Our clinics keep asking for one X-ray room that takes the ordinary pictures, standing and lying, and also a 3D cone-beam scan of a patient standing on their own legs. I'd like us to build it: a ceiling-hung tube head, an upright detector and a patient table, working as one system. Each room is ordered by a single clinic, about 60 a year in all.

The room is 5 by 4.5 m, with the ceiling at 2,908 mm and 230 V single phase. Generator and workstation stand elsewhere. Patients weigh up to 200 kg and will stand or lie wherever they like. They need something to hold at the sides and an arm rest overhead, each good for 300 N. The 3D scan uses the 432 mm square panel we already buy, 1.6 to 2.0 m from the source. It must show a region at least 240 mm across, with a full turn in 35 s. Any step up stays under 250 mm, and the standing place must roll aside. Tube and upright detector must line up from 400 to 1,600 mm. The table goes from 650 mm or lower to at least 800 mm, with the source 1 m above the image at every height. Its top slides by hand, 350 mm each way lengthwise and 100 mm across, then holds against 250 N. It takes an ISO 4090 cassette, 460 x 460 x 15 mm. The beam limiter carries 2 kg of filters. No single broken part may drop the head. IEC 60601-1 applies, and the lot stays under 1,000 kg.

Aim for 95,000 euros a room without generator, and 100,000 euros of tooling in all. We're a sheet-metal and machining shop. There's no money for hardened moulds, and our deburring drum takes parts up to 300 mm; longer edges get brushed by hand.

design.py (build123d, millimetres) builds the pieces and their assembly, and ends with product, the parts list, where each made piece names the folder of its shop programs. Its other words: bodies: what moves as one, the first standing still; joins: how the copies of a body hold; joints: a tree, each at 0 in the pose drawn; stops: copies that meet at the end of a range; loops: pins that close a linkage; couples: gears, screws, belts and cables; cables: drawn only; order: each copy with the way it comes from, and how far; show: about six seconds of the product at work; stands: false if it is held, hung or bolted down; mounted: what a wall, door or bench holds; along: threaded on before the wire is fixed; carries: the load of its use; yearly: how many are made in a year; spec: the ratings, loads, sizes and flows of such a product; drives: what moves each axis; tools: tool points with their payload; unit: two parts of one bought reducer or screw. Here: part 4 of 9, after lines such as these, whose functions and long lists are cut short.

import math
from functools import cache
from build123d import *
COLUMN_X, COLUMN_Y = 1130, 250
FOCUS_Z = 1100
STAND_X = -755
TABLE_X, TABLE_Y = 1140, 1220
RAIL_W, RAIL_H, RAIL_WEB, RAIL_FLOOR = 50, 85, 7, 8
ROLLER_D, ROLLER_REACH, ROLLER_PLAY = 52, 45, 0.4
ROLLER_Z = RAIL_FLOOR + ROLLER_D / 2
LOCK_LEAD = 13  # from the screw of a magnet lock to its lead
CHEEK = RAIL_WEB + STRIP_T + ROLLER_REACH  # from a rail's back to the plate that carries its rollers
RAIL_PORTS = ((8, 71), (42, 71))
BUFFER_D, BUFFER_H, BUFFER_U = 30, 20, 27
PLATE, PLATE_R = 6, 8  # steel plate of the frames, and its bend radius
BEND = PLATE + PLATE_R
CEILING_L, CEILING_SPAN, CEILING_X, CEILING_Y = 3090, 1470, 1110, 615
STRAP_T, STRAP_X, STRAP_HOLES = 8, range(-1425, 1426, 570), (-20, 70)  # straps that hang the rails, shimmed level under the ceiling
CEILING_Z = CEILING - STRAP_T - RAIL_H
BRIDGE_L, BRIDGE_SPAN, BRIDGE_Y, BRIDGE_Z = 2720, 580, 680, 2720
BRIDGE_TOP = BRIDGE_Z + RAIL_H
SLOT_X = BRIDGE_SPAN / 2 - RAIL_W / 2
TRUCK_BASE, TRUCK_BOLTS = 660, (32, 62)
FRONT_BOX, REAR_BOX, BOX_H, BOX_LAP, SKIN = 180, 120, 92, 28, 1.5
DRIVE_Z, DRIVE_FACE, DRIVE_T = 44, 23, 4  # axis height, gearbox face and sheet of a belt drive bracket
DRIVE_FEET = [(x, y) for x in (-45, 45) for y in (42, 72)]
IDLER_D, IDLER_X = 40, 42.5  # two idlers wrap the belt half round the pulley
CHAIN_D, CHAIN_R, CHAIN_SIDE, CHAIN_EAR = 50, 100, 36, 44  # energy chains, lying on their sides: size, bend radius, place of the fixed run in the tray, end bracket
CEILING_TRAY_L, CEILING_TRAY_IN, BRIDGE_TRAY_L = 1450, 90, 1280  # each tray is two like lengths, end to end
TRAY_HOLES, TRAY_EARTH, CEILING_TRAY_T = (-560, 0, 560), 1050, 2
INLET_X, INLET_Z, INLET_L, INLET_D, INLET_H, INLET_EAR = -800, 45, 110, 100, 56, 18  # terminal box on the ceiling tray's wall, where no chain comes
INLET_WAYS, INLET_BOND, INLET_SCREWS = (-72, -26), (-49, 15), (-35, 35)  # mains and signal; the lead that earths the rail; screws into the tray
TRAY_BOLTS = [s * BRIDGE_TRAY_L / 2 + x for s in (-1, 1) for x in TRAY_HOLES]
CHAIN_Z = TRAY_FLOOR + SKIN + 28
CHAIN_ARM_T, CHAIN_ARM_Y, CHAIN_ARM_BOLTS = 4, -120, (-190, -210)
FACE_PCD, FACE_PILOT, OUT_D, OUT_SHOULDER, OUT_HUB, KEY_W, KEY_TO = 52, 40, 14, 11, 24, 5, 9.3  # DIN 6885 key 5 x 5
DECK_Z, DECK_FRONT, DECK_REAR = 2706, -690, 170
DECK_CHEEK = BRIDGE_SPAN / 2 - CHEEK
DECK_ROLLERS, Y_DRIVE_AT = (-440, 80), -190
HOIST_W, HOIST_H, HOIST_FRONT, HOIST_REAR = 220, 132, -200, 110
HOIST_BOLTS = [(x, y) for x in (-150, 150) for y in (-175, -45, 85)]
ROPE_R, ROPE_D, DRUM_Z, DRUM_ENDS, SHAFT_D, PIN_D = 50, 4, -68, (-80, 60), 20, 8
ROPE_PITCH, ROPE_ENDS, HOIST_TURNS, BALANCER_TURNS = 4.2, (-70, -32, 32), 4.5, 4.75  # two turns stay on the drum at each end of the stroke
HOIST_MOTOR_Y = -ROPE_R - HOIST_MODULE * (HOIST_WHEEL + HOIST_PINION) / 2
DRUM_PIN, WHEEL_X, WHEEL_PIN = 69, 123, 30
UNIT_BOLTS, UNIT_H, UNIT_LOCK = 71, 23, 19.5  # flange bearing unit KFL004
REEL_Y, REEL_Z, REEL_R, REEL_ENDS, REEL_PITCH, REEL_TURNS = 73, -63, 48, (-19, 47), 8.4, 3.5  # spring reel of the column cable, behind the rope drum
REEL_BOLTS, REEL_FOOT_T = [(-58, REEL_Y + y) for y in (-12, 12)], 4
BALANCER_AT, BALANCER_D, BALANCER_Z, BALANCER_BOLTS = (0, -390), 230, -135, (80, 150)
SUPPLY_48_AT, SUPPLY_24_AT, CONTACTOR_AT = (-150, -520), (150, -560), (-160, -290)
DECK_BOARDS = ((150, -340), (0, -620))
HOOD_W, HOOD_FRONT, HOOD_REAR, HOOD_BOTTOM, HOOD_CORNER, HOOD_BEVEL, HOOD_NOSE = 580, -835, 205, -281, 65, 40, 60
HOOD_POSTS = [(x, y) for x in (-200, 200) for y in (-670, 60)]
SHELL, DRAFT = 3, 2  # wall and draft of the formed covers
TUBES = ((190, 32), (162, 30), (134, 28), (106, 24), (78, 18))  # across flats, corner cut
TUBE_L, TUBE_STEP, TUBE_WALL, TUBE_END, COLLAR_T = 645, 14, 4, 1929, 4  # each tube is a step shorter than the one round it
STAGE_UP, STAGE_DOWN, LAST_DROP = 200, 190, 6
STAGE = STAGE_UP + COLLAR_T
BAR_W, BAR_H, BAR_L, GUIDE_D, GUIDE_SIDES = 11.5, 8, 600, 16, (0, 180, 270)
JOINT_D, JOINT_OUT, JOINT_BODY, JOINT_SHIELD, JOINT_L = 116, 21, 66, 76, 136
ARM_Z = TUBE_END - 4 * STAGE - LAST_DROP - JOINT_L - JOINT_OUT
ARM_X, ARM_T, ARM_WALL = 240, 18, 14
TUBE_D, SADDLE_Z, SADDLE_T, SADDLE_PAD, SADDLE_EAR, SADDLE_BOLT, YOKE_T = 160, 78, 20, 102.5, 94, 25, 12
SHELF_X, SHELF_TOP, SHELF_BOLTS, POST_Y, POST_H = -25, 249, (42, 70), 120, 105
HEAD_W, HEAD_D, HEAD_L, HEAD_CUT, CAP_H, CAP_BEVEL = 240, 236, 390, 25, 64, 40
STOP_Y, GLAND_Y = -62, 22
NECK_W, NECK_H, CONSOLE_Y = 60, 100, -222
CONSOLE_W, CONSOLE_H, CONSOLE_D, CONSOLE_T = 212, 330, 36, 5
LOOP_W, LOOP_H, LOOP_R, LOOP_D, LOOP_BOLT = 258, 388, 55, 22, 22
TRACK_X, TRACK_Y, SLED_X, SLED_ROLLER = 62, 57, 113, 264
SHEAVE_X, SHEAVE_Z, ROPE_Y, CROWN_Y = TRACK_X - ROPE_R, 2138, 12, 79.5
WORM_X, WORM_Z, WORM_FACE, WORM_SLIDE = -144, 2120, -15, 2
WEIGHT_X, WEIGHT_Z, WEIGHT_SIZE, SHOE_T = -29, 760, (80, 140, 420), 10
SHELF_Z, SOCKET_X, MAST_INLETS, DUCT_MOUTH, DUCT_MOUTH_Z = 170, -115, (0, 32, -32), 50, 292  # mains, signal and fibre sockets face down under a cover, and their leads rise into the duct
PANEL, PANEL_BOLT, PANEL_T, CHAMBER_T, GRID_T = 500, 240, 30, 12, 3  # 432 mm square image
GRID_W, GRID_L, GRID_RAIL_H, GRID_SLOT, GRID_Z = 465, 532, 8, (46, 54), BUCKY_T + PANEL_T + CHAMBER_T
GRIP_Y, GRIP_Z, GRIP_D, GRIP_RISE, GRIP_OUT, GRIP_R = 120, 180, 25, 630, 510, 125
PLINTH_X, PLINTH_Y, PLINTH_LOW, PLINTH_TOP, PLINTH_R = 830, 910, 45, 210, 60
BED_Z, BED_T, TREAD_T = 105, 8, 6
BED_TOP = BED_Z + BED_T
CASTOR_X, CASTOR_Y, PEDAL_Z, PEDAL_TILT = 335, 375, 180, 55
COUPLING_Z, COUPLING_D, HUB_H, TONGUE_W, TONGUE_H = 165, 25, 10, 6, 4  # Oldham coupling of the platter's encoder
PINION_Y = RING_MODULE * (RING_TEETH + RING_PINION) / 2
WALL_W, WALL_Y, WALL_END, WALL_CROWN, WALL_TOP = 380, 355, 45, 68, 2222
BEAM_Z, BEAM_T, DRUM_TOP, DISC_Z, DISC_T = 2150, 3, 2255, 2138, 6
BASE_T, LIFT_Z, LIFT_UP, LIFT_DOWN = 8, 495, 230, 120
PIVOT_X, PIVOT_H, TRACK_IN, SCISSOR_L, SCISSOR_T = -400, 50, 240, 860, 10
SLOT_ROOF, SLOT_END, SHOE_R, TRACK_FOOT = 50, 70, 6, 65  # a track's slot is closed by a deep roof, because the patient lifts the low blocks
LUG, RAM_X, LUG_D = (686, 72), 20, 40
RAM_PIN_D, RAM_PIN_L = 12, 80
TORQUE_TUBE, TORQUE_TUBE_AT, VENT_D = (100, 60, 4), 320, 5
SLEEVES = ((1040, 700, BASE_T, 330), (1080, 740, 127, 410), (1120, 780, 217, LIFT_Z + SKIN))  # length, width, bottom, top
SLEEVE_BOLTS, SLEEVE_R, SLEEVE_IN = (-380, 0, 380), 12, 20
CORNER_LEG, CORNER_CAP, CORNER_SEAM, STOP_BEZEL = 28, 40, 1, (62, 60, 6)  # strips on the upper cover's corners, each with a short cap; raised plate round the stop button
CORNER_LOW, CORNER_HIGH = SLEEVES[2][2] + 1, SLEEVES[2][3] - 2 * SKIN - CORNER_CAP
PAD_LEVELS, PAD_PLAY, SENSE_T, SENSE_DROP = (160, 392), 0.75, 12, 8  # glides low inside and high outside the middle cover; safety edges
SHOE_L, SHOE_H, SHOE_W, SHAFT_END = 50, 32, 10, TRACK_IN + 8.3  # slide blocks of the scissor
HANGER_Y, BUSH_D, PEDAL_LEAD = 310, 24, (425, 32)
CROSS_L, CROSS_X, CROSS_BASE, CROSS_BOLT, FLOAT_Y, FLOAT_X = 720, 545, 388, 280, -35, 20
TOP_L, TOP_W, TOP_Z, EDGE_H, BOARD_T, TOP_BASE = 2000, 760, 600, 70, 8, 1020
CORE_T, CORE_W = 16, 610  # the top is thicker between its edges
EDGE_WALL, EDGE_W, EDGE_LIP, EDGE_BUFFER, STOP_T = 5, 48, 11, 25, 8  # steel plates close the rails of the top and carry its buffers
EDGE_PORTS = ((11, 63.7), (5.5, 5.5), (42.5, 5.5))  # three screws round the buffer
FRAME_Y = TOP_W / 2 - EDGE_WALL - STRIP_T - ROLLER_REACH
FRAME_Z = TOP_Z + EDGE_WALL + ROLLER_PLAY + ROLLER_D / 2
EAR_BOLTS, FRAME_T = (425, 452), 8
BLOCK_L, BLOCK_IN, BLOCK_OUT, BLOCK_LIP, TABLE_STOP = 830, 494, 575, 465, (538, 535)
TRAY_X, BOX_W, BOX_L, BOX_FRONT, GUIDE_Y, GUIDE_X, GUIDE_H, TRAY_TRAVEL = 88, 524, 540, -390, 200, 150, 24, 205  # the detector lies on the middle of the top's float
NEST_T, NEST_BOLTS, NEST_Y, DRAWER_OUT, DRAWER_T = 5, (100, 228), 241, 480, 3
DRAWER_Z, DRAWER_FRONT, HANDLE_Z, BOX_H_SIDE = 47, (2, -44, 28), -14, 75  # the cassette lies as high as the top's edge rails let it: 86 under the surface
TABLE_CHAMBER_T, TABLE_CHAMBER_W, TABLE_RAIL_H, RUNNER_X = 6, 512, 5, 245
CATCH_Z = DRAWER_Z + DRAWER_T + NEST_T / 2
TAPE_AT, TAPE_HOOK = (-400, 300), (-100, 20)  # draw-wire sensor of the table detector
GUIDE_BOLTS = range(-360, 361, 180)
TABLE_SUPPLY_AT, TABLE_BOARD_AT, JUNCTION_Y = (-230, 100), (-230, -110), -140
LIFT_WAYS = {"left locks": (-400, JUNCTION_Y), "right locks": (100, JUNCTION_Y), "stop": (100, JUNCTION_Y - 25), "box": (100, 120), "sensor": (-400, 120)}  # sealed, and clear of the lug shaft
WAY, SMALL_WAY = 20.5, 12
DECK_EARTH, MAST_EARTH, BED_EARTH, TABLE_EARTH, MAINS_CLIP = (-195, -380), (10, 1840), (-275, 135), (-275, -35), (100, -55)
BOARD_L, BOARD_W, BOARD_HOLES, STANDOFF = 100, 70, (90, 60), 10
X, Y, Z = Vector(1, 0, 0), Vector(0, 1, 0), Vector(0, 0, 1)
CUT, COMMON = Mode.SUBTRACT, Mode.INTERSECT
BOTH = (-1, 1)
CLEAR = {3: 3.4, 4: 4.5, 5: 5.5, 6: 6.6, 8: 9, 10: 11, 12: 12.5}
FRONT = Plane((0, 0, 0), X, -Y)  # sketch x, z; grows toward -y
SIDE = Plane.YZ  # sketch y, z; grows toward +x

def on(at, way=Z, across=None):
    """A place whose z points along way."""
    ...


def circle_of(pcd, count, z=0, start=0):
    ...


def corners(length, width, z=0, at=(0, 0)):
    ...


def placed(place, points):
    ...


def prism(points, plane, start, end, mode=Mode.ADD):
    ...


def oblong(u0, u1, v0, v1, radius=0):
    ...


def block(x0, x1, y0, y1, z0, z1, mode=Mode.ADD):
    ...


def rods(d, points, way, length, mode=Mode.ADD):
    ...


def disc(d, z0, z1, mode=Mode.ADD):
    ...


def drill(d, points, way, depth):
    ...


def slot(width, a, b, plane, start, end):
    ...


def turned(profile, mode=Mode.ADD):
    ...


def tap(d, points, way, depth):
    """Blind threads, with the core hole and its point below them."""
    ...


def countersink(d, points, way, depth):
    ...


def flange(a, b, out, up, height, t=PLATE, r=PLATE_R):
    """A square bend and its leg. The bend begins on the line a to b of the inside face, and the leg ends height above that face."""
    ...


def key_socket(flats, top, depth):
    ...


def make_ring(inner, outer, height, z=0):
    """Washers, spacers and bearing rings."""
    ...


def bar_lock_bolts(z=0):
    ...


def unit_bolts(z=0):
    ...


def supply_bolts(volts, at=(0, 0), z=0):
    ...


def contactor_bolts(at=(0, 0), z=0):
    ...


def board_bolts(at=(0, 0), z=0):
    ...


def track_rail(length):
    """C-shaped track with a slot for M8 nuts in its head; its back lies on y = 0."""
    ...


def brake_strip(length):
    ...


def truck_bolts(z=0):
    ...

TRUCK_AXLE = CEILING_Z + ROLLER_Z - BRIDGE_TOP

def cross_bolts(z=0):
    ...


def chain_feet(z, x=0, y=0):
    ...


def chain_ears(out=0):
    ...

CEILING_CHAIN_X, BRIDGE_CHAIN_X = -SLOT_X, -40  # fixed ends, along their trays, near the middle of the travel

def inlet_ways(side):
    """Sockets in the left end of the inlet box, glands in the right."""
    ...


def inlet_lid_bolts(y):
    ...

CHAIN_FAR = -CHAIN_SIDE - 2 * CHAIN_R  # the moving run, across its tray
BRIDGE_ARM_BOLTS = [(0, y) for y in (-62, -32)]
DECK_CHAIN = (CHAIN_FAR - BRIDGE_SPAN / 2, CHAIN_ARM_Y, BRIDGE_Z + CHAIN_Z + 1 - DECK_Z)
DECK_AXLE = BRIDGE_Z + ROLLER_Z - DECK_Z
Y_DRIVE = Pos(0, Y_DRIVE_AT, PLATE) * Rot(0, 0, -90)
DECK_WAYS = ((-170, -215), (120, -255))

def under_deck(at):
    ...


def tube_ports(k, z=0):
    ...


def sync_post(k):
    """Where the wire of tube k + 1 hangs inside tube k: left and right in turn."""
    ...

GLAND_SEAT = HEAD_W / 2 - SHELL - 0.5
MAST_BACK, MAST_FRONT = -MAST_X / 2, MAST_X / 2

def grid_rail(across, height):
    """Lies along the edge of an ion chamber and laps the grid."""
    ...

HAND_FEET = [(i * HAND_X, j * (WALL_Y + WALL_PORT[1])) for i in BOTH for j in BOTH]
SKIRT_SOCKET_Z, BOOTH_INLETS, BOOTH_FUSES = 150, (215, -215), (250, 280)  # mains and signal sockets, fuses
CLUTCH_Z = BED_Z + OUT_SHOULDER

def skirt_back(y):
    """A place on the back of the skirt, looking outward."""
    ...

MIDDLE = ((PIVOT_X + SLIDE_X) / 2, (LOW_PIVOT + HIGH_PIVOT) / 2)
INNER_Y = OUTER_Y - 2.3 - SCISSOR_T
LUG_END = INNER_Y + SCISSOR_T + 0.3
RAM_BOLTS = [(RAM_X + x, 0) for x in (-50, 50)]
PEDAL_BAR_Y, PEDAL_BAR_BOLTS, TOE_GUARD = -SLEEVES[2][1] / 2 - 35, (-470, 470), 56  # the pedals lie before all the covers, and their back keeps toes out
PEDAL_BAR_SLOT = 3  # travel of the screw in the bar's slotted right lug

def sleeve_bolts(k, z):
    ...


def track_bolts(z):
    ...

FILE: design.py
@cache
def make_slide_block():
    """Turns on its shaft and bears flat in the track's slot: 10 MPa with the patient at the end of the top."""
    with BuildPart() as shoe:
        prism(oblong(-SHOE_L / 2, SHOE_L / 2, -SHOE_H / 2, SHOE_H / 2, SHOE_R), Plane.XY, 0, SHOE_W)
        disc(SHAFT_D + 0.03, 0, SHOE_W, CUT)
    return shoe.part


@cache
def make_middle_shaft():
    return make_ring(0, SHAFT_D, 2 * HANGER_Y + 20, -HANGER_Y - 10)


@cache
def make_torque_tube():
    width, height, wall = TORQUE_TUBE
    with BuildPart() as tube:
        with BuildSketch():
            RectangleRounded(width, height, 2 * wall)
            RectangleRounded(width - 2 * wall, height - 2 * wall, wall, mode=CUT)
        extrude(amount=INNER_Y, both=True)
        drill(VENT_D, [(0, height / 2, 0)], -Y, wall)
    return tube.part


@cache
def make_lug_shaft():
    """Passes through both inner arms, which bear on it; its end washers only keep it in."""
    with BuildPart() as shaft:
        disc(LUG_D, -LUG_END, LUG_END)
        for s in BOTH:
            tap(8, [(0, 0, s * LUG_END)], Z * -s, 20)
    return shaft.part


@cache
def make_lug_washer():
    return make_ring(CLEAR[8], LUG_D + 12, 4)


@cache
def make_bush():
    with BuildPart() as bush:
        turned([(10.03, -2), (15, -2), (15, 0), (BUSH_D / 2, 0), (BUSH_D / 2, 8), (10.03, 8)])
    return bush.part


@cache
def make_ram_clevis():
    half = RAM_PIN_L / 2 - BEND
    with BuildPart() as clevis:
        block(-65, 65, -half, half, 0, PLATE)
        for s in BOTH:
            flange((-30, s * half, PLATE), (30, s * half, PLATE), Y * s, Z, PIVOT_H + 12)
        drill(RAM_PIN_D, [(0, -RAM_PIN_L / 2, PIVOT_H)], Y, RAM_PIN_L)
        drill(CLEAR[8], [(x - RAM_X, y, 0) for x, y in RAM_BOLTS], Z, PLATE)
    return clevis.part


@cache
def make_ram_pin():
    """Shoulder screw ISO 7379; its nut seats on the shoulder, so that the clevis is not squeezed."""
    r = RAM_PIN_D / 2 - 0.015
    with BuildPart() as pin:
        turned([(0, -RAM_PIN_L - 16), (5, -RAM_PIN_L - 16), (5, -RAM_PIN_L), (r, -RAM_PIN_L), (r, 0), (9, 0), (9, 8), (0, 8)])
        key_socket(6, 8, 5)
    return pin.part


@cache
def make_ram_case():
    with BuildPart() as case:
        rods(36, [(-33.5, 0, 0)], X, 67)
        block(-18, 18, -15, 15, 0, 45)
        prism(oblong(-35, 110, -30, 30, 25), Plane.XY, 45, 100)  # gearbox
        disc(50, 100, 305)
        rods(58, [(78, 0, 100)], Z, 130)  # motor
        disc(30.1, 60, 305, CUT)
        drill(12.05, [(-34, 0, 0)], X, 68)
    return case.part


@cache
def make_ram_rod():
    with BuildPart() as rod:
        disc(30, -275, -22)
        rods(58, [(-16, 0, 0)], X, 32)
        drill(LUG_D + 0.08, [(-16, 0, 0)], X, 32)
    return rod.part


def rail_bolts(z):
    return [(s * (CROSS_X - RAIL_W / 2), k * CROSS_BOLT, z) for s in BOTH for k in BOTH]


def guide_bolts(z):
    return [(x, s * GUIDE_Y, z) for x in GUIDE_BOLTS for s in BOTH]


TAPE = on((*TAPE_AT, 0), Z, Y)
GUIDE_STOP = GUIDE_X + TRAY_TRAVEL + 30 + BUFFER_D / 2

@cache
def make_lift_deck():
    """The closed lid of the pedestal: it keeps liquids off the supply, and fingers from the scissor."""
    length, width = SLEEVES[2][:2]
    with BuildPart() as deck:
        prism(oblong(8 - length / 2, length / 2 - 8, 5 - width / 2, width / 2 - 5, 14), Plane.XY, -PLATE, 0)
        drill(6, track_bolts(0), -Z, PLATE)
        drill(5, sleeve_bolts(2, 0), -Z, PLATE)
        drill(CLEAR[8], rail_bolts(0), -Z, PLATE)
        drill(4, guide_bolts(0) + contactor_bolts((0, JUNCTION_Y)) + placed(TAPE, contactor_bolts()), -Z, PLATE)
        drill(6, [(s * GUIDE_STOP, GUIDE_Y, 0) for s in BOTH], -Z, PLATE)
        drill(SMALL_WAY, [(x, y, 0) for x, y in LIFT_WAYS.values()], -Z, PLATE)
    return deck.part


def sleeve_laps(k):
    length, width, low, high = SLEEVES[k]
    return [(length / 2 - 38, width / 2, z) for z in (low + 30, high - 30)]


def sleeve_half(k, up):
    """A long side and a short side of a pedestal cover, with a lap for the other half and a lip that is screwed down."""
    length, width, low, high = SLEEVES[k]
    a, b, t, r = length / 2, width / 2, SKIN, SLEEVE_R
    z0, z1 = (low + 1, high - 2 * t) if up else (low + 2 * t, high)
    with BuildPart() as half:
        block(r + t - a, a - r - t, -b, t - b, z0, z1)
        flange((a - r - t, t - b, z0), (a - r - t, t - b, z1), X, Y, width - 3 * t - r - 0.1, t, r)
        flange((a - t, b - 2 * t - r - 0.1, z0), (a - t, b - 2 * t - r - 0.1, z1), Y, -X, 52, t, r)
        edge = z1 if up else z0
        flange((-410, t - b, edge), (410, t - b, edge), Z if up else -Z, Y, SLEEVE_IN + 9, t, t)
        drill(CLEAR[5], [(x, y, low - 5) for x, y, _ in sleeve_bolts(k, 0) if y < 0], Z, high - low + 10)
        drill(3.2, sleeve_laps(k), -Y, 2 * t + 1)
        drill(CLEAR[4], [(-x, -y, z) for x, y, z in sleeve_laps(k)], Y, t)
        if k == 0:
            drill(SMALL_WAY, [(PEDAL_LEAD[0], -b, PEDAL_LEAD[1])], Y, t)
    return half.part


@cache
def make_low_sleeve():
    return sleeve_half(0, False)


@cache
def make_middle_sleeve():
    return sleeve_half(1, True)


@cache
def make_upper_sleeve():
    return sleeve_half(2, True)


def corner_angle(length):
    """Lies round a corner of the upper cover, whose outer faces are x = 0 and y = 0."""
    r = SLEEVE_R + SKIN
    with BuildPart() as angle:
        block(-CORNER_LEG, -r, 0, SKIN, 0, length)
        flange((-r, 0, 0), (-r, 0, length), X, -Y, CORNER_LEG, SKIN, r)
    return angle.part


@cache
def make_corner_strip():
    return corner_angle(CORNER_HIGH - CORNER_SEAM - CORNER_LOW)


@cache
def make_corner_cap():
    return corner_angle(CORNER_CAP)


@cache
def make_hanger():
    """Hangs the middle cover on the scissor's middle shaft, so that it rises half as far as the top."""
    t, top = 3, SLEEVES[1][3] - SKIN
    with BuildPart() as hanger:
        prism([(-400, top - 2 * t), (-400, top - 40), (-135, MIDDLE[1] - 30, 15), (135, MIDDLE[1] - 30, 15), (400, top - 40), (400, top - 2 * t)], FRONT, -HANGER_Y - t, -HANGER_Y)
        flange((-400, HANGER_Y + t, top - 2 * t), (400, HANGER_Y + t, top - 2 * t), Z, Y, 47, t, t)
        slot(SHAFT_D + 0.3, (-105, MIDDLE[1]), (105, MIDDLE[1]), FRONT, -HANGER_Y - t, -HANGER_Y)
        drill(5, [p for p in sleeve_bolts(1, top) if p[1] > 0], -Z, t)
    return hanger.part


@cache
def make_sleeve_pad():
    """Glide between two pedestal covers; two rows keep the middle one level."""
    with BuildPart() as pad:
        block(-20, 20, -12, 12, 0, (SLEEVES[1][0] - SLEEVES[0][0]) / 2 - SKIN - PAD_PLAY)
    return pad.part


@cache
def make_safety_edge(k):
    """Switching strip inside the lower edge of half a moving cover: a touch from below stops the lift."""
    length, width, low, _ = SLEEVES[k]
    a, b = length / 2 - SKIN, width / 2 - SKIN
    with BuildPart() as edge:
        prism([(25 - a, -b), (a, -b, SLEEVE_R), (a, b - 25), (a - SENSE_T, b - 25), (a - SENSE_T, SENSE_T - b, 2), (25 - a, SENSE_T - b)], Plane.XY, low + 1 - SENSE_DROP, low + 13)
    return edge.part


@cache
def make_pedal_bar():
    with BuildPart() as bar:
        prism([(-27, 0), (31, 0), (31, TOE_GUARD, 1), (27, TOE_GUARD, 1), (27, 30), (14, 30, 4), (-27, 10, 3)], SIDE, -455, 455)
        block(-485, 485, -12, 12, 0, 4)
        for k in range(-2, 3):
            block(152 * k - 2, 152 * k + 2, -30, 26, 8, 40, CUT)  # gaps between the pedals
        left, right = PEDAL_BAR_BOLTS
        drill(CLEAR[5], [(left, 0, 0)], Z, 4)
        slot(CLEAR[5], (right - PEDAL_BAR_SLOT / 2, 0), (right + PEDAL_BAR_SLOT / 2, 0), Plane.XY, 0, 4)
    return bar.part


BLOCK_BOLTS = (-300, 0, 300)
CROSS_AXLE = LIFT_Z + RAIL_H - ROLLER_Z - ROLLER_PLAY


@cache
def make_cross_rail():
    with BuildPart() as rail:
        track_rail(CROSS_L)
        drill(5, [(x, 25, 0) for x in BLOCK_BOLTS], Z, RAIL_FLOOR)
    return rail.part


@cache
def make_cross_strip():
    return brake_strip(CROSS_L - 10)


@cache
def make_cross_end():
    t = STOP_T / 2
    with BuildPart() as plate:
        prism(oblong(0, RAIL_W, 1, RAIL_H - 1, 3), Plane.XY, -t, t)
        drill(CLEAR[6], [(u, v, -t) for u, v in RAIL_PORTS], Z, STOP_T)
        drill(6, [(RAIL_W / 2, ROLLER_Z, -t)], Z, STOP_T)
    return plate.part


def block_cover(side):
    top, t, half = LIFT_Z + RAIL_H, SKIN, BLOCK_L / 2
    with BuildPart() as cover:
        block(side * BLOCK_IN, side * (BLOCK_OUT - 5 - t), 2 * t - half, half - 2 * t, top, top + t)
        flange((side * (BLOCK_OUT - 5 - t), 3 * t - half, top), (side * (BLOCK_OUT - 5 - t), half - 3 * t, top), X * side, -Z, top - BLOCK_LIP, t, 5)
        for s in BOTH:
            flange((side * BLOCK_IN, s * (half - 2 * t), top), (side * (BLOCK_OUT - 7 - t), s * (half - 2 * t), top), Y * s, -Z, top - LIFT_Z - 3, t, t)
            block(side * BLOCK_IN, side * BLOCK_OUT, s * (half - t), s * half, LIFT_Z + 3, top - 7)
        drill(CLEAR[5], [(side * (CROSS_X - 25), y, top) for y in BLOCK_BOLTS], Z, t)
        if side > 0:
            drill(22.5, [(TABLE_STOP[0], -half, TABLE_STOP[1])], Y, t)
    return cover.part


@cache
def make_left_block():
    return block_cover(-1)


@cache
def make_right_block():
    return block_cover(1)


@cache
def make_stop_bezel():
    width, height, t = STOP_BEZEL
    with BuildPart() as bezel:
        prism([(-width / 2, -height / 2, 2), (width / 2, -height / 2, 2), (width / 2, height / 2, 10), (-width / 2, height / 2, 10)], Plane.XY, 0, t)
        disc(46, 0, t, CUT)
    return bezel.part


@cache
def make_cross_slide():
    face, ear, low, high = CROSS_X - CHEEK, FRAME_Y - FRAME_T - BEND, FRAME_Z - 26, FRAME_Z + 16
    half = [(CROSS_BASE / 2 + 26, CROSS_AXLE - 22, 10), (CROSS_BASE / 2 + 26, low - 18), (ear - 40, low), (ear, low), (ear, high), (ear - 70, high), (ear - 150, high - 17)]  # room for the loaded top to sag
    with BuildPart() as slide:
        prism(half + [(-u, *rest) for u, *rest in half[::-1]], SIDE, face - PLATE, face)
        for s in BOTH:
            flange((face - PLATE, s * ear, low), (face - PLATE, s * ear, high), Y * s, -X, face - PLATE - EAR_BOLTS[0] + 14)
        drill(CLEAR[12], [(face, s * CROSS_BASE / 2, CROSS_AXLE) for s in BOTH], -X, PLATE)
        drill(CLEAR[6], [(face, y, CROSS_AXLE) for y, _, _ in (*bar_lock_bolts(), (LOCK_LEAD, 0, 0))], -X, PLATE)
        drill(CLEAR[8], [(x, -FRAME_Y, FRAME_Z) for x in EAR_BOLTS], Y, 2 * FRAME_Y)
    return slide.part


@cache
def make_frame_bar():
    half = TOP_BASE / 2 + 22
    with BuildPart() as bar:
        prism(oblong(-half, half, -26, 24, 8), FRONT, -FRAME_T, 0)
        drill(CLEAR[12], [(s * TOP_BASE / 2, 0, 0) for s in BOTH], Y, FRAME_T)
        drill(CLEAR[8], [(s * x, 0, 0) for x in EAR_BOLTS for s in BOTH], Y, FRAME_T)
        drill(CLEAR[6], [*bar_lock_bolts(), (LOCK_LEAD, 0, 0)], Y, FRAME_T)
    return bar.part


@cache
def make_edge_rail():
    roof, ledge, half = EDGE_WALL + ROLLER_D + ROLLER_PLAY, EDGE_H - BOARD_T, TOP_L / 2
    floor = [(EDGE_W, EDGE_LIP, 1), (EDGE_W - EDGE_LIP, EDGE_LIP, 1), (EDGE_W - EDGE_LIP, EDGE_WALL, 0.5), (9.5, EDGE_WALL, 0.5), (9.5, EDGE_LIP, 1), (EDGE_WALL, EDGE_LIP)]  # screw ports on both sides of the rollers
    with BuildPart() as rail:
        prism([(0, 0, 3), (EDGE_W, 0, 3), *floor, (EDGE_WALL, roof, 1), (EDGE_W, roof, 1), (EDGE_W, ledge, 1), (22, ledge), (22, EDGE_H, 0.5), (0, EDGE_H, 3),
               (0, 46), (1.5, 44.5), (1.5, 37.5), (0, 36)], SIDE, -half, half)
        for s in BOTH:
            tap(5, [(s * half, u, v) for u, v in EDGE_PORTS], X * -s, 14)
    return rail.part


@cache
def make_edge_strip():
    return brake_strip(TOP_L - 20)


@cache
def make_edge_cap():
    t = STOP_T / 2
    with BuildPart() as cap:
        prism(oblong(0, EDGE_W, 0, EDGE_H, 3), Plane.XY, -t, t)
        drill(CLEAR[5], [(u, v, -t) for u, v in EDGE_PORTS], Z, STOP_T)
        drill(6, [(EDGE_BUFFER, FRAME_Z - TOP_Z, -t)], Z, STOP_T)
    return cap.part


@cache
def make_table_board():
    """Carbon skins of 1 mm on foam, solid at the edges that are bonded to the rails: 135 kg sitting on it sag it 1.5 mm."""
    edge, core = TOP_W / 2 - 22.5, CORE_W / 2
    half = [(edge, 0), (edge, -BOARD_T), (core + 8, -BOARD_T), (core, -CORE_T)]
    with BuildPart() as board:
        prism(half + [(-u, v) for u, v in half[::-1]], SIDE, 1 - TOP_L / 2, TOP_L / 2 - 1)
    return board.part


@cache
def make_guide_rail():
    """Profile rail, size 15."""
    half = GUIDE_STOP - BUFFER_D / 2 - 1
    with BuildPart() as rail:
        prism([(-7.5, 0), (7.5, 0), (7.5, 6), (5.5, 8), (5.5, 10), (7.5, 12), (7.5, 15), (-7.5, 15), (-7.5, 12), (-5.5, 10), (-5.5, 8), (-7.5, 6)], SIDE, -half, half)
        drill(CLEAR[4], [(x, 0, 0) for x in GUIDE_BOLTS], Z, 15)
        drill(7.5, [(x, 0, 10) for x in GUIDE_BOLTS], Z, 5)
    return rail.part


@cache
def make_guide_block():
    with BuildPart() as runner:
        block(-30, 30, -17, 17, 4.5, GUIDE_H)
        prism([(-7.55, 0), (7.55, 0), (7.55, 6.05), (5.55, 8.05), (5.55, 9.95), (7.55, 11.95), (7.55, 15.05), (-7.55, 15.05), (-7.55, 11.95), (-5.55, 9.95), (-5.55, 8.05), (-7.55, 6.05)], SIDE, -30, 30, CUT)
        drill(4, corners(26, 26, GUIDE_H), -Z, 6)
    return runner.part


def block_bolts(z):
    return [p for x, y, _ in corners(2 * GUIDE_X, 2 * GUIDE_Y) for p in corners(26, 26, z, (x, y))]


RUNNER_BOLTS, RUNNER_Y, RUNNER_L, RUNNER_HALF = (-260, 0, 260), -65, 640, 12
RUNNER_H = DRAWER_Z + DRAWER_T + 15 + 1.5 - 2  # the chamber lies 1.5 over the cassette
DRAWER_STOP_Y, DRAWER_STOP_Z = NEST_Y - DRAWER_OUT - 7.5, DRAWER_Z - 6


def chamber_bolts(z):
    return corners(2 * RUNNER_X, 2 * PANEL_BOLT, z)


@cache
def make_detector_box():
    a, b, t = BOX_W / 2, BOX_L / 2, 2
    with BuildPart() as box:
        block(2 * t - a, a - 2 * t, BOX_FRONT, b - 2 * t, 0, t)
        for s in BOTH:
            flange((s * (a - 2 * t), BOX_FRONT, t), (s * (a - 2 * t), b - 3 * t, t), X * s, Z, BOX_H_SIDE, t, t)
        flange((3 * t - a, b - 2 * t, t), (a - 3 * t, b - 2 * t, t), Y, Z, BOX_H_SIDE, t, t)
        drill(CLEAR[4], block_bolts(0), Z, t)
        drill(CLEAR[5], [(s * RUNNER_X, RUNNER_Y + y, 0) for s in BOTH for y in RUNNER_BOLTS], Z, t)
        drill(CLEAR[6], [(0, y, 0) for y in (0, LOCK_LEAD)], Z, t)
        drill(SMALL_WAY, [(0, b, 30)], -Y, t)  # cable way
        drill(CLEAR[4], [(60, b, CATCH_Z)], -Y, t)
        drill(CLEAR[6], [(TAPE_HOOK[0], b, TAPE_HOOK[1])], -Y, t)
    return box.part


@cache
def make_drawer_runner():
    """Its holes serve left and right."""
    a, ledge = RUNNER_HALF, DRAWER_Z - 2
    roof = ledge + DRAWER_T + NEST_T + 0.4
    with BuildPart() as runner:
        prism([(-a, 0), (a, 0), (a, RUNNER_H), (-a, RUNNER_H), (-a, roof), (-6, roof), (-6, ledge), (-a, ledge), (-a, ledge - 13), (4, ledge - 13, 3), (4, 16, 3), (-a, 16)], FRONT, -RUNNER_L / 2, RUNNER_L / 2)
        tap(5, [(0, y, 0) for y in RUNNER_BOLTS], Z, 10)
        tap(5, [(0, s * PANEL_BOLT + k * RUNNER_Y, RUNNER_H) for s in BOTH for k in BOTH], -Z, 11)
        tap(6, [(-a, s * (DRAWER_STOP_Y - RUNNER_Y), DRAWER_STOP_Z - 2) for s in BOTH], X, 12)
    return runner.part


def handle_bolts(y):
    return [(s * 80, y, HANDLE_Z) for s in BOTH]


@cache
def make_drawer():
    t, front = DRAWER_T, BOX_FRONT - 1
    with BuildPart() as drawer:
        prism([(-238.7, front + t), (238.7, front + t), (238.7, 250, 8), (-238.7, 250, 8)], Plane.XY, 0, t)
        flange((-238.7, front + t, 0), (238.7, front + t, 0), -Y, -Z, 34, t, t)
        prism(oblong(-150, 150, -150, 150, 30), Plane.XY, 0, t, CUT)
        drill(CLEAR[5], handle_bolts(front), -Y, t)
        drill(5, nest_bolts(-1, 0) + nest_bolts(1, 0), Z, t)
    return drawer.part


@cache
def make_drawer_front():
    """Closes the detector box; the handle's screws clamp it to the drawer."""
    t, low, high = DRAWER_FRONT
    with BuildPart() as front:
        prism(oblong(-BOX_W / 2, BOX_W / 2, low, high, 3), FRONT, 0, t)
        drill(CLEAR[4], handle_bolts(0), -Y, t)
    return front.part


@cache
def make_table_chamber():
    with BuildPart() as chamber:
        prism(oblong(-TABLE_CHAMBER_W / 2, TABLE_CHAMBER_W / 2, -PANEL / 2, PANEL / 2, 8), Plane.XY, 0, TABLE_CHAMBER_T)
        prism(oblong(-216, 216, -216, 216), Plane.XY, TABLE_CHAMBER_T - 0.5, TABLE_CHAMBER_T, CUT)
        drill(CLEAR[5], chamber_bolts(0), Z, TABLE_CHAMBER_T)
    return chamber.part


@cache
def make_table_grid_rail():
    """Low, with sunk screws, so that the top's edge rails pass over it."""
    with BuildPart() as rail:
        grid_rail(TABLE_CHAMBER_W, TABLE_RAIL_H)
        countersink(5, [(s * PANEL_BOLT, RUNNER_X, TABLE_RAIL_H) for s in BOTH], -Z, TABLE_RAIL_H)
    return rail.part


def nest_bolts(side, z):
    """The rear ones reach through the drawer and stop it when it is out."""
    return [(s * NEST_BOLTS[side > 0], side * NEST_Y, z) for s in BOTH]


@cache
def make_cassette_nest():
    """Centres the cassette, ISO 4090, under the grid; its rear edge meets the magnet that keeps the drawer shut."""
    with BuildPart() as nest:
        prism(oblong(-238.7, 238.7, -250, 250, 8), Plane.XY, 0, NEST_T)
        prism(oblong(-230.5, 230.5, -230.5, 230.5, 5), Plane.XY, 0, NEST_T, CUT)
        drill(CLEAR[5], nest_bolts(-1, 0) + nest_bolts(1, 0), Z, NEST_T)
    return nest.part


@cache
def make_catch_magnet():
    with BuildPart() as magnet:
        disc(16, 0, BOX_L / 2 - 2 - 250)
        disc(4, 0, 8, CUT)
    return magnet.part


@cache
def make_wire_sensor():
    with BuildPart() as case:
        block(-25, 25, -45, 45, 0, 4)
        prism(oblong(-26, 26, -28, 28, 4), Plane.XY, 4, 56)
        drill(CLEAR[4], contactor_bolts(), Z, 4)
    return case.part


@cache
def make_drawer_handle():
    with BuildPart() as handle:
        prism([(-100, 0), (-88, -26, 10), (88, -26, 10), (100, 0)], Plane.XY, -11, 11)
        prism([(-68, 1), (-64, -17, 5), (64, -17, 5), (68, 1)], Plane.XY, -11, 11, CUT)
        drill(3.3, [(s * 80, 0, 0) for s in BOTH], -Y, 14)
    return handle.part


@cache
def make_cassette():
    """Cassette-size flat panel, ISO 4090."""
    with BuildPart() as cassette:
        prism(oblong(-230, 230, -230, 230, 8), Plane.XY, 0, 15)
    return cassette.part


# ======== Where everything stands ========
def spots(frames, points, way=Z, across=None):
    """Places at points of each frame, with their z along way."""
    return [frame * on(p, way, across) for frame in (frames if isinstance(frames, list) else [frames]) for p in points]


def turns(frame, *angles):
    return [frame * Rot(0, 0, a) for a in angles]


def each(frames, place):
    return [frame * place for frame in frames]


HERE = [(0, 0, 0)]
ROOM = Location()
CEILING_SIDES = turns(Pos(CEILING_X, CEILING_Y, CEILING_Z), 0, 180)
CEILING_RAILS, TIES = each(CEILING_SIDES, Pos(0, -CEILING_SPAN / 2, 0)), each(CEILING_SIDES, Pos(CEILING_L / 2, 0, 0))
BRIDGE_SIDES = turns(Pos(COLUMN_X, BRIDGE_Y, BRIDGE_Z), -90, 90)
BRIDGE_RAILS, BRIDGE_ENDS = each(BRIDGE_SIDES, Pos(0, -BRIDGE_SPAN / 2, 0)), each(BRIDGE_SIDES, Pos(BRIDGE_L / 2, 0, 0))
CROSS_PLATE = Pos(COLUMN_X, CEILING_Y, BRIDGE_TOP)
TRUCKS = each(turns(CROSS_PLATE, 0, 180), Pos(0, CHEEK - CEILING_SPAN / 2, 0))
DECK = Pos(COLUMN_X, COLUMN_Y, DECK_Z)
STRAPS = [rail * Pos(x, 0, RAIL_H) for rail in CEILING_RAILS for x in STRAP_X]
CEILING_TRAY = CEILING_RAILS[1] * Pos(0, CEILING_TRAY_IN, 0) * Rot(0, 0, 180)
INLET_BOX = CEILING_TRAY * Pos(INLET_X, -CEILING_TRAY_T, INLET_Z)
CEILING_SOCKETS, CEILING_GLANDS = (spots(INLET_BOX, inlet_ways(s), X * s) for s in BOTH)
BRIDGE_ARM = Pos(COLUMN_X - SLOT_X, CEILING_TRAY.position.Y + CHAIN_FAR - CHAIN_EAR, BRIDGE_TOP)
CHAIN_ENDS = {"ceiling": (CEILING_TRAY * Pos(CEILING_CHAIN_X, -CHAIN_SIDE, CHAIN_Z), BRIDGE_ARM * Pos(0, CHAIN_EAR, CEILING_Z + CHAIN_Z + 1 - BRIDGE_TOP)),
              "bridge": (BRIDGE_RAILS[0] * Pos(BRIDGE_CHAIN_X, -CHAIN_SIDE, CHAIN_Z), DECK * on(DECK_CHAIN, Z, -Y))}  # fixed and moving
EARTHS = {"inlet": INLET_BOX * on((0, -SKIN, 0), -Y), "ceiling": CEILING_RAILS[1] * on((TRAY_EARTH, -1, 55), -Y),
          "bridge": BRIDGE_RAILS[0] * on((-TRAY_EARTH, -SKIN, 55), -Y), "carriage": DECK * under_deck(DECK_EARTH),
          "stand": on((STAND_X + MAST_BACK, *MAST_EARTH), -X), "booth": Pos(*BED_EARTH, BED_TOP), "table": Pos(TABLE_X, TABLE_Y, 0) * Pos(*TABLE_EARTH, BASE_T)}
DECK_SIDES = [(s, y) for s in BOTH for y in DECK_ROLLERS]
X_DRIVE, CARRIAGE_DRIVE = CROSS_PLATE * Pos(0, 0, PLATE), DECK * Y_DRIVE
X_MOTOR, Y_MOTOR = (drive * on((0, DRIVE_FACE, DRIVE_Z), -Y, X) for drive in (X_DRIVE, CARRIAGE_DRIVE))
HOIST_MOTOR = DECK * on((HOIST_W / 2, HOIST_MOTOR_Y, DRUM_Z), X, Y)
DRUM = DECK * on((0, -ROPE_R, DRUM_Z), X, Y)
DRUM_UNITS = [DECK * on((s * HOIST_W / 2, -ROPE_R, DRUM_Z), X * -s, Y) for s in BOTH]
BALANCER = DECK * Pos(*BALANCER_AT, 0)
REEL = DECK * on((0, REEL_Y, REEL_Z), X, Y)
TUBE_AT = [Pos(COLUMN_X, COLUMN_Y, TUBE_END - k * STAGE - LAST_DROP * (k == 4)) for k in range(5)]
ARM = Pos(COLUMN_X, COLUMN_Y, ARM_Z)
HEAD = Pos(COLUMN_X + ARM_X, 0, FOCUS_Z)
HEAD_SIDES = turns(HEAD, 0, 180)
SWIVEL = ARM * on((0, 0, JOINT_OUT), -Z, X)
TILT = HEAD * on((0, SADDLE_PAD + YOKE_T + JOINT_OUT, 0), -Y, X)
CONSOLE = HEAD * Pos(0, CONSOLE_Y, 0)
LOOP = CONSOLE * Pos(0, -CONSOLE_T - LOOP_D / 2, 0)
SCREEN = CONSOLE * Pos(0, -CONSOLE_T - CONSOLE_D, 0)
HOSE_POST = ARM * Pos(ARM_X, POST_Y, SHELF_TOP)
HEAD_STOP, HEAD_GLAND = HEAD * on((HEAD_W / 2, STOP_Y, 0), X), HEAD * on((GLAND_SEAT, GLAND_Y, 0), X)

STAND = Pos(STAND_X, 0, 0)
STAND_SOCKETS = spots(STAND, [(SOCKET_X, y, SHELF_Z) for y in MAST_INLETS], -Z, X)
SLED = STAND * Pos(0, 0, FOCUS_Z)
BUCKY = SLED * Pos(SLED_X, 0, 0)
BUCKY_FRONT = BUCKY * on((0, 0, 0), X, Y)
STAND_GRID = BUCKY_FRONT * Pos(0, 0, GRID_Z)
GRIP = BUCKY * Pos(-20, GRIP_Y, GRIP_Z)
WEIGHT = STAND * Pos(WEIGHT_X, 0, WEIGHT_Z)
SHOES = [WEIGHT * on((0, 0, 0), -Z, X), WEIGHT * Pos(0, 0, WEIGHT_SIZE[2])]
SHEAVE = STAND * on((SHEAVE_X, 0, SHEAVE_Z), Y, X)
SHEAVE_UNITS = [STAND * on((SHEAVE_X, s * CROWN_Y, SHEAVE_Z), Y * -s, X) for s in BOTH]
STAND_MOTOR = STAND * on((WORM_X, WORM_FACE, WORM_Z), -Y, Z)

BED = Pos(0, 0, BED_Z)
CASTORS = [Pos(x, y, BED_Z) for x, y, _ in corners(2 * CASTOR_X, 2 * CASTOR_Y)]
PEDAL = on((-CASTOR_X, 0, PEDAL_Z), -Y, X) * Rot(0, 0, -PEDAL_TILT)
BOOTH_SOCKETS = [skirt_back(y) for y in BOOTH_INLETS]
TURN_MOTOR = Pos(0, PINION_Y, BED_Z)
CLUTCH = Pos(0, PINION_Y, CLUTCH_Z)
COUPLING_HUBS = [Pos(0, 0, COUPLING_Z), on((0, 0, COUPLING_Z + 2 * HUB_H + 11), -Z, Y)]
WALLS = each(turns(ROOM, 0, 180), Pos(0, WALL_Y, PLINTH_TOP))
HAND_RAILS = [Pos(x, y, PLINTH_TOP) * Rot(0, 0, 0 if x > 0 else 180) for x, y in HAND_FEET]
ANGLES = [Pos(0, 0, PLINTH_TOP), Pos(0, 0, DISC_Z) * Rot(180, 0, 0)]
BEAM = Pos(0, 0, BEAM_Z + BEAM_T)

TABLE = Pos(TABLE_X, TABLE_Y, 0)
TABLE_SIDES = turns(TABLE, 0, 180)
LIFT = TABLE * Pos(0, 0, LIFT_Z)
LOW_TRACKS, HIGH_TRACKS = TABLE * Pos(0, 0, BASE_T), LIFT * Pos(0, 0, -PLATE) * Rot(180, 0, 0)
CROSS_RAILS = each(TABLE_SIDES, on((CROSS_X, 0, LIFT_Z + RAIL_H), -Z, -Y))
FLOAT_SIDES = turns(TABLE * Pos(0, FLOAT_Y, 0), 0, 180)
FRAME_BARS = each(FLOAT_SIDES, Pos(0, -FRAME_Y, FRAME_Z))
CROSS_LOCKS, TOP_LOCKS = spots(FLOAT_SIDES, [(CROSS_X - CHEEK, 0, CROSS_AXLE)], X, Y), spots(FRAME_BARS, HERE, -Y, X)  # each pair holds 300 N
TOP = TABLE * Pos(FLOAT_X, FLOAT_Y, TOP_Z)
EDGE_RAILS = each(turns(TOP, 0, 180), Pos(0, -TOP_W / 2, 0))
BOX = LIFT * Pos(TRAY_X, 0, GUIDE_H)
DRAWER = BOX * Pos(0, 0, DRAWER_Z)
SLEEVE_PADS = [pad for inset, way, z in zip((SKIN, 0), (-1, 1), PAD_LEVELS)
               for pad in spots(ROOM, [(x, inset - SLEEVES[1][1] / 2, z) for x in (-300, 300)], -Y * way, X) + spots(ROOM, [(SLEEVES[1][0] / 2 - inset, y, z) for y in (-200, 200)], X * way, Y)]
TABLE_GRID = BOX * on((0, BOX_L / 2 - 2 - GRID_L / 2, 2 + RUNNER_H + TABLE_CHAMBER_T), Z, Y)
TABLE_BUTTON = TABLE * on((TABLE_STOP[0], -BLOCK_L / 2, TABLE_STOP[1]), -Y)
SLEEVE_CORNERS = [[side * Pos(SLEEVES[2][0] / 2, s * SLEEVES[2][1] / 2, 0) * Rot(0, 0, 45 * (s - 1)) for s in BOTH] for side in TABLE_SIDES]


def bushes(x, z, y=TRACK_IN):
    return [TABLE * on((x, s * y, z), Y * s, X) for s in BOTH]


def rail_ends(rails, half, points):
    """Places on both ends of each rail, looking outward."""
    return [rail * on((s * half, u, v), X * s) for rail in rails for s in BOTH for u, v in points]


def reversed_z(places):
    return each(places, Rot(180, 0, 0))


# Each set of copies: its piece, the body that it moves with, and its places.
SETS = {
    # Ceiling rails
    "ceiling rails": ("Ceiling rail", "room", CEILING_RAILS),
    "ceiling strips": ("Ceiling strip", "room", each(CEILING_RAILS, Pos(0, RAIL_WEB, ROLLER_Z))),
    "strap nuts": ("Slot nut", "room", spots(STRAPS, [(0, RAIL_W / 2, -4)], Z, X)),
    "straps": ("Ceiling strap", "room", STRAPS),
    "strap screws": ("Sunk screw M8x20", "room", spots(STRAPS, [(0, RAIL_W / 2, STRAP_T)])),
    "ceiling tray": ("Ceiling tray", "room", [CEILING_TRAY * Pos(-CEILING_TRAY_L / 2, 0, 0)]),
    "far ceiling tray": ("Ceiling tray", "room", [CEILING_TRAY * Pos(CEILING_TRAY_L / 2, 0, 0)]),
    "ceiling anchors": ("Floor anchor", "room", [strap * on((0, y, -CEILING_TRAY_T * (k >= len(STRAP_X) and y > 0)), -Z) for k, strap in enumerate(STRAPS) for y in STRAP_HOLES]),
    "inlet box": ("Inlet box", "room", [INLET_BOX]),
    "ceiling inlet": ("Inlet socket", "room", CEILING_SOCKETS[:1]),
    "ceiling signal socket": ("Signal socket", "room", CEILING_SOCKETS[1:]),
    "ceiling glands": ("Cable gland", "room", CEILING_GLANDS),
    "ceiling inlet nut": ("Inlet nut", "room", spots(CEILING_SOCKETS + CEILING_GLANDS, [(0, 0, -SKIN)], -Z)),
    "inlet grommet": ("Small grommet", "room", spots(INLET_BOX, [(-INLET_L / 2, *INLET_BOND)], -X)),
    "inlet box screws": ("Tapping screw 4.2x9.5", "room", spots(INLET_BOX, [(x, -SKIN, 0) for x in INLET_SCREWS], -Y)),
    "inlet earth stud": ("Earth stud", "room", [EARTHS["inlet"]]),
    "inlet earth nut": ("Thin nut M5", "room", spots(INLET_BOX, [(0, CEILING_TRAY_T, 0)], Y)),
    "inlet lid": ("Inlet lid", "room", [INLET_BOX]),
    "inlet lid screws": ("Tapping screw 4.2x9.5", "room", spots(INLET_BOX, inlet_lid_bolts(-INLET_D - SKIN), -Y)),
    "ceiling chain end": ("Chain end", "room", CHAIN_ENDS["ceiling"][:1]),
    "ceiling chain screws": ("Button screw M5x10", "room", spots(CHAIN_ENDS["ceiling"][0], chain_feet(-28 - CEILING_TRAY_T), -Z)),
    "ceiling earth stud": ("Earth stud", "room", [EARTHS["ceiling"]]),
    "ceiling earth washer": ("Washer M5", "room", [EARTHS["ceiling"] * Pos(0, 0, -1)]),
    # Bridge
    "cross plate": ("Cross plate", "bridge", [CROSS_PLATE]),
    "bridge rails": ("Bridge rail", "bridge", BRIDGE_RAILS),
    "bridge strips": ("Bridge strip", "bridge", each(BRIDGE_RAILS, Pos(0, RAIL_WEB, ROLLER_Z))),
    "cross plate nuts": ("Slot nut", "bridge", spots(CROSS_PLATE, cross_bolts(-4), Z, Y)),
    "cross plate screws": ("Button screw M8x20", "bridge", spots(CROSS_PLATE, cross_bolts(PLATE))),
    "front truck nuts": ("Slot nut", "bridge", spots(TRUCKS[0], truck_bolts(-4), Z, -Y)),
    "rear truck nuts": ("Slot nut", "bridge", spots(TRUCKS[1], truck_bolts(-4), Z, -Y)),
    "trucks": ("Truck", "bridge", TRUCKS),
    "truck screws": ("Button screw M8x20", "bridge", spots(TRUCKS, truck_bolts(PLATE))),
    "bridge rollers": ("Track roller", "bridge", spots(TRUCKS, [(s * TRUCK_BASE / 2, 0, TRUCK_AXLE) for s in BOTH], -Y)),
    "bridge roller nuts": ("Nut M12", "bridge", spots(TRUCKS, [(s * TRUCK_BASE / 2, PLATE, TRUCK_AXLE) for s in BOTH], Y)),
    "bridge lock": ("Magnet lock", "bridge", spots(TRUCKS[0], [(0, 0, TRUCK_AXLE)], -Y)),
    "bridge lock screw": ("Cap screw M6x16", "bridge", spots(TRUCKS[0], [(0, PLATE, TRUCK_AXLE)], Y)),
    "bridge bracket": ("Drive bracket", "bridge", [X_DRIVE]),
    "bridge motor": ("Travel gearmotor", "bridge", [X_MOTOR]),
    "bridge motor shaft": ("Travel gearmotor shaft", "bridge pulley", [X_MOTOR]),
    "bridge motor screws": ("Button screw M5x12", "bridge", spots(X_MOTOR, circle_of(FACE_PCD, 4, 4, 45))),
    "bridge pulley": ("Small pulley", "bridge pulley", spots(X_MOTOR, [(0, 0, OUT_SHOULDER)], Z, X)),
    "bridge washer": ("Shaft washer", "bridge pulley", spots(X_MOTOR, [(0, 0, OUT_SHOULDER + OUT_HUB)])),
    "bridge end screw": ("Button screw M5x12", "bridge pulley", spots(X_MOTOR, [(0, 0, OUT_SHOULDER + OUT_HUB + 2)])),
    "bridge idlers": ("Belt idler", "bridge", spots(X_DRIVE, [(s * IDLER_X, DRIVE_FACE - DRIVE_T, DRIVE_Z) for s in BOTH], -Y)),
    "bridge idler nuts": ("Nut M10", "bridge", spots(X_DRIVE, [(s * IDLER_X, DRIVE_FACE, DRIVE_Z) for s in BOTH], Y, X)),
    "bridge bracket screws": ("Button screw M6x10", "bridge", spots(X_DRIVE, [(x, y, DRIVE_T) for x, y in DRIVE_FEET])),

    "bridge arm nuts": ("Slot nut", "bridge", spots(BRIDGE_ARM, [(x, y, -4) for x, y in BRIDGE_ARM_BOLTS], Z, Y)),
    "bridge arm": ("Bridge chain arm", "bridge", [BRIDGE_ARM]),
    "bridge arm end": ("Chain end", "bridge", CHAIN_ENDS["ceiling"][1:]),
    "bridge arm end screws": ("Button screw M5x12", "bridge", spots(CHAIN_ENDS["ceiling"][1], chain_ears(CHAIN_ARM_T), -Y)),
    "bridge arm screws": ("Button screw M8x16", "bridge", spots(BRIDGE_ARM, [(x, y, CHAIN_ARM_T) for x, y in BRIDGE_ARM_BOLTS])),
    "bridge tray": ("Bridge tray", "bridge", [BRIDGE_RAILS[0] * Pos(s * BRIDGE_TRAY_L / 2, 0, 0) for s in BOTH]),
    "bridge chain end": ("Chain end", "bridge", CHAIN_ENDS["bridge"][:1]),
    "bridge chain screws": ("Button screw M5x10", "bridge", spots(CHAIN_ENDS["bridge"][0], chain_feet(-28 - SKIN), -Z)),
    "bridge tray screws": ("Button screw M5x8", "bridge", spots(BRIDGE_RAILS[0], [(x, -SKIN, 55) for x in TRAY_BOLTS], -Y)),
    "bridge earth stud": ("Earth stud", "bridge", [EARTHS["bridge"]]),
    # Carriage
    "carriage frame": ("Carriage frame", "carriage", [DECK]),
    "deck grommets": ("Grommet", "carriage", spots(DECK, [(x, y, PLATE) for x, y in DECK_WAYS])),
    "carriage rollers": ("Track roller", "carriage", [DECK * on((s * DECK_CHEEK, y, DECK_AXLE), X * s) for s, y in DECK_SIDES]),
    "carriage roller nuts": ("Nut M12", "carriage", [DECK * on((s * (DECK_CHEEK - PLATE), y, DECK_AXLE), X * -s) for s, y in DECK_SIDES]),
    "carriage lock": ("Magnet lock", "carriage", spots(DECK, [(-DECK_CHEEK, Y_DRIVE_AT, DECK_AXLE)], -X)),
    "carriage lock screw": ("Cap screw M6x16", "carriage", spots(DECK, [(PLATE - DECK_CHEEK, Y_DRIVE_AT, DECK_AXLE)], X)),
    "hoist frame": ("Hoist frame", "carriage", [DECK]),
    "tube 1": ("Column tube 1", "carriage", [TUBE_AT[0]]),
    "guide bars 1": ("Guide bar", "carriage", each(turns(TUBE_AT[0], *GUIDE_SIDES), Pos(TUBES[0][0] / 2 - TUBE_WALL, 0, 1))),
    "wire post 1": ("Wire post", "carriage", [TUBE_AT[0] * sync_post(0)]),
    "column screws": ("Cap screw M6x20", "carriage", spots(DECK, tube_ports(0, PLATE - HOIST_H))),
    "cable reel": ("Cable reel", "carriage", [DECK]),
    "reel drum": ("Cable reel drum", "reel drum", [REEL]),
    "reel screws": ("Button screw M6x10", "carriage", spots(DECK, [(x, y, PLATE - HOIST_H + REEL_FOOT_T) for x, y in REEL_BOLTS])),
    "drum units": ("Bearing unit", "carriage", DRUM_UNITS),
    "drum inserts": ("Bearing insert", "drum", DRUM_UNITS),
    "drum unit screws": ("Button screw M8x14", "carriage", spots(DRUM_UNITS, unit_bolts(8))),
    "drum": ("Rope drum", "drum", [DRUM]),
    "drum rope ends": ("Drum rope end", "drum", spots(DRUM, [(ROPE_D / 2 - ROPE_R, 0, z) for z in ROPE_ENDS], -X)),
    "drum shaft": ("Drum shaft", "drum", [DRUM]),
    "drum pin": ("Dowel 8x40", "drum", spots(DRUM, [(0, -20, DRUM_PIN)], Y)),
    "drum set screws": ("Set screw M4x5", "drum", spots(DRUM_UNITS, [(0, SHAFT_D / 2 + 4.98, UNIT_LOCK)], Y)),
    "hoist motor": ("Hoist gearmotor", "carriage", [HOIST_MOTOR]),
    "hoist motor shaft": ("Hoist gearmotor shaft", "hoist pinion", [HOIST_MOTOR]),
    "hoist motor screws": ("Button screw M5x16", "carriage", spots(HOIST_MOTOR, circle_of(FACE_PCD, 4, 6, 45))),
    "hoist pinion": ("Hoist pinion", "hoist pinion", spots(HOIST_MOTOR, [(0, 0, OUT_SHOULDER)], Z, X)),
    "hoist washer": ("Shaft washer", "hoist pinion", spots(HOIST_MOTOR, [(0, 0, OUT_SHOULDER + OUT_HUB)])),
    "hoist end screw": ("Button screw M5x12", "hoist pinion", spots(HOIST_MOTOR, [(0, 0, OUT_SHOULDER + OUT_HUB + 2)])),
    "hoist wheel": ("Hoist wheel", "drum", [DRUM * Pos(0, 0, WHEEL_X)]),
    "wheel pin": ("Dowel 8x40", "drum", spots(DRUM, [(0, -20, WHEEL_X + WHEEL_PIN)], Y)),
    "hoist screws": ("Button screw M6x12", "carriage", spots(DECK, [(x, y, PLATE) for x, y in HOIST_BOLTS])),
    "balancer": ("Balancer", "carriage", [BALANCER]),
    "balancer drum": ("Balancer drum", "balancer drum", [BALANCER * on((-60, 0, BALANCER_Z), X)]),
    "balancer screws": ("Button screw M8x16", "carriage", spots(BALANCER, corners(*BALANCER_BOLTS, PLATE))),
    "carriage earth stud": ("Earth stud", "carriage", [EARTHS["carriage"]]),
    "drive supply": ("Drive supply", "carriage", [DECK * under_deck(SUPPLY_48_AT)]),
    "drive supply screws": ("Button screw M4x6", "carriage", spots(DECK * under_deck(SUPPLY_48_AT), supply_bolts(48, z=2))),
    "logic supply": ("Logic supply", "carriage", [DECK * under_deck(SUPPLY_24_AT)]),
    "logic supply screws": ("Button screw M4x6", "carriage", spots(DECK * under_deck(SUPPLY_24_AT), supply_bolts(24, z=2))),
    "contactor": ("Contactor", "carriage", [DECK * under_deck(CONTACTOR_AT)]),
    "contactor screws": ("Button screw M4x10", "carriage", spots(DECK * under_deck(CONTACTOR_AT), contactor_bolts(z=4))),
    "carriage board standoffs": ("Standoff", "carriage", spots(DECK * under_deck(DECK_BOARDS[0]), board_bolts())),
    "carriage board": ("Node board", "carriage", spots(DECK * under_deck(DECK_BOARDS[0]), [(0, 0, STANDOFF)], Z, X)),
    "carriage board screws": ("Button screw M3x6", "carriage", spots(DECK * under_deck(DECK_BOARDS[0]), board_bolts(z=STANDOFF + 1.6))),
    "swivel board standoffs": ("Standoff", "carriage", spots(DECK * under_deck(DECK_BOARDS[1]), board_bolts())),
    "swivel board": ("Driver board", "carriage", spots(DECK * under_deck(DECK_BOARDS[1]), [(0, 0, STANDOFF)], Z, X)),
    "swivel board screws": ("Button screw M3x6", "carriage", spots(DECK * under_deck(DECK_BOARDS[1]), board_bolts(z=STANDOFF + 1.6))),
    "carriage bracket": ("Drive bracket", "carriage", [CARRIAGE_DRIVE]),
    "carriage motor": ("Travel gearmotor", "carriage", [Y_MOTOR]),
    "carriage motor shaft": ("Travel gearmotor shaft", "carriage pulley", [Y_MOTOR]),
    "carriage motor screws": ("Button screw M5x12", "carriage", spots(Y_MOTOR, circle_of(FACE_PCD, 4, 4, 45))),
    "carriage pulley": ("Small pulley", "carriage pulley", spots(Y_MOTOR, [(0, 0, OUT_SHOULDER)], Z, X)),
    "carriage washer": ("Shaft washer", "carriage pulley", spots(Y_MOTOR, [(0, 0, OUT_SHOULDER + OUT_HUB)])),
    "carriage end screw": ("Button screw M5x12", "carriage pulley", spots(Y_MOTOR, [(0, 0, OUT_SHOULDER + OUT_HUB + 2)])),
    "carriage idlers": ("Belt idler", "carriage", spots(CARRIAGE_DRIVE, [(s * IDLER_X, DRIVE_FACE - DRIVE_T, DRIVE_Z) for s in BOTH], -Y)),
    "carriage idler nuts": ("Nut M10", "carriage", spots(CARRIAGE_DRIVE, [(s * IDLER_X, DRIVE_FACE, DRIVE_Z) for s in BOTH], Y, X)),
    "carriage bracket screws": ("Button screw M6x10", "carriage", spots(CARRIAGE_DRIVE, [(x, y, DRIVE_T) for x, y in DRIVE_FEET])),
    "hood posts": ("Hood post", "carriage", spots(DECK, [(x, y, HOOD_BOTTOM + SHELL) for x, y in HOOD_POSTS])),
    "carriage arm": ("Carriage chain arm", "carriage", [DECK]),
    "carriage arm screws": ("Button screw M6x10", "carriage", spots(DECK, [(x, CHAIN_ARM_Y, -CHAIN_ARM_T) for x in CHAIN_ARM_BOLTS], -Z)),
    "carriage arm end": ("Chain end", "carriage", CHAIN_ENDS["bridge"][1:]),
    "carriage arm end screws": ("Button screw M5x12", "carriage", spots(CHAIN_ENDS["bridge"][1], chain_ears(CHAIN_ARM_T), -Y)),
    "hood post screws": ("Button screw M5x16", "carriage", spots(DECK, [(x, y, PLATE) for x, y in HOOD_POSTS])),
    "hood": ("Hood", "carriage", [DECK]),
    "column trim": ("Column trim", "carriage", [DECK * Pos(0, 0, HOOD_BOTTOM)]),
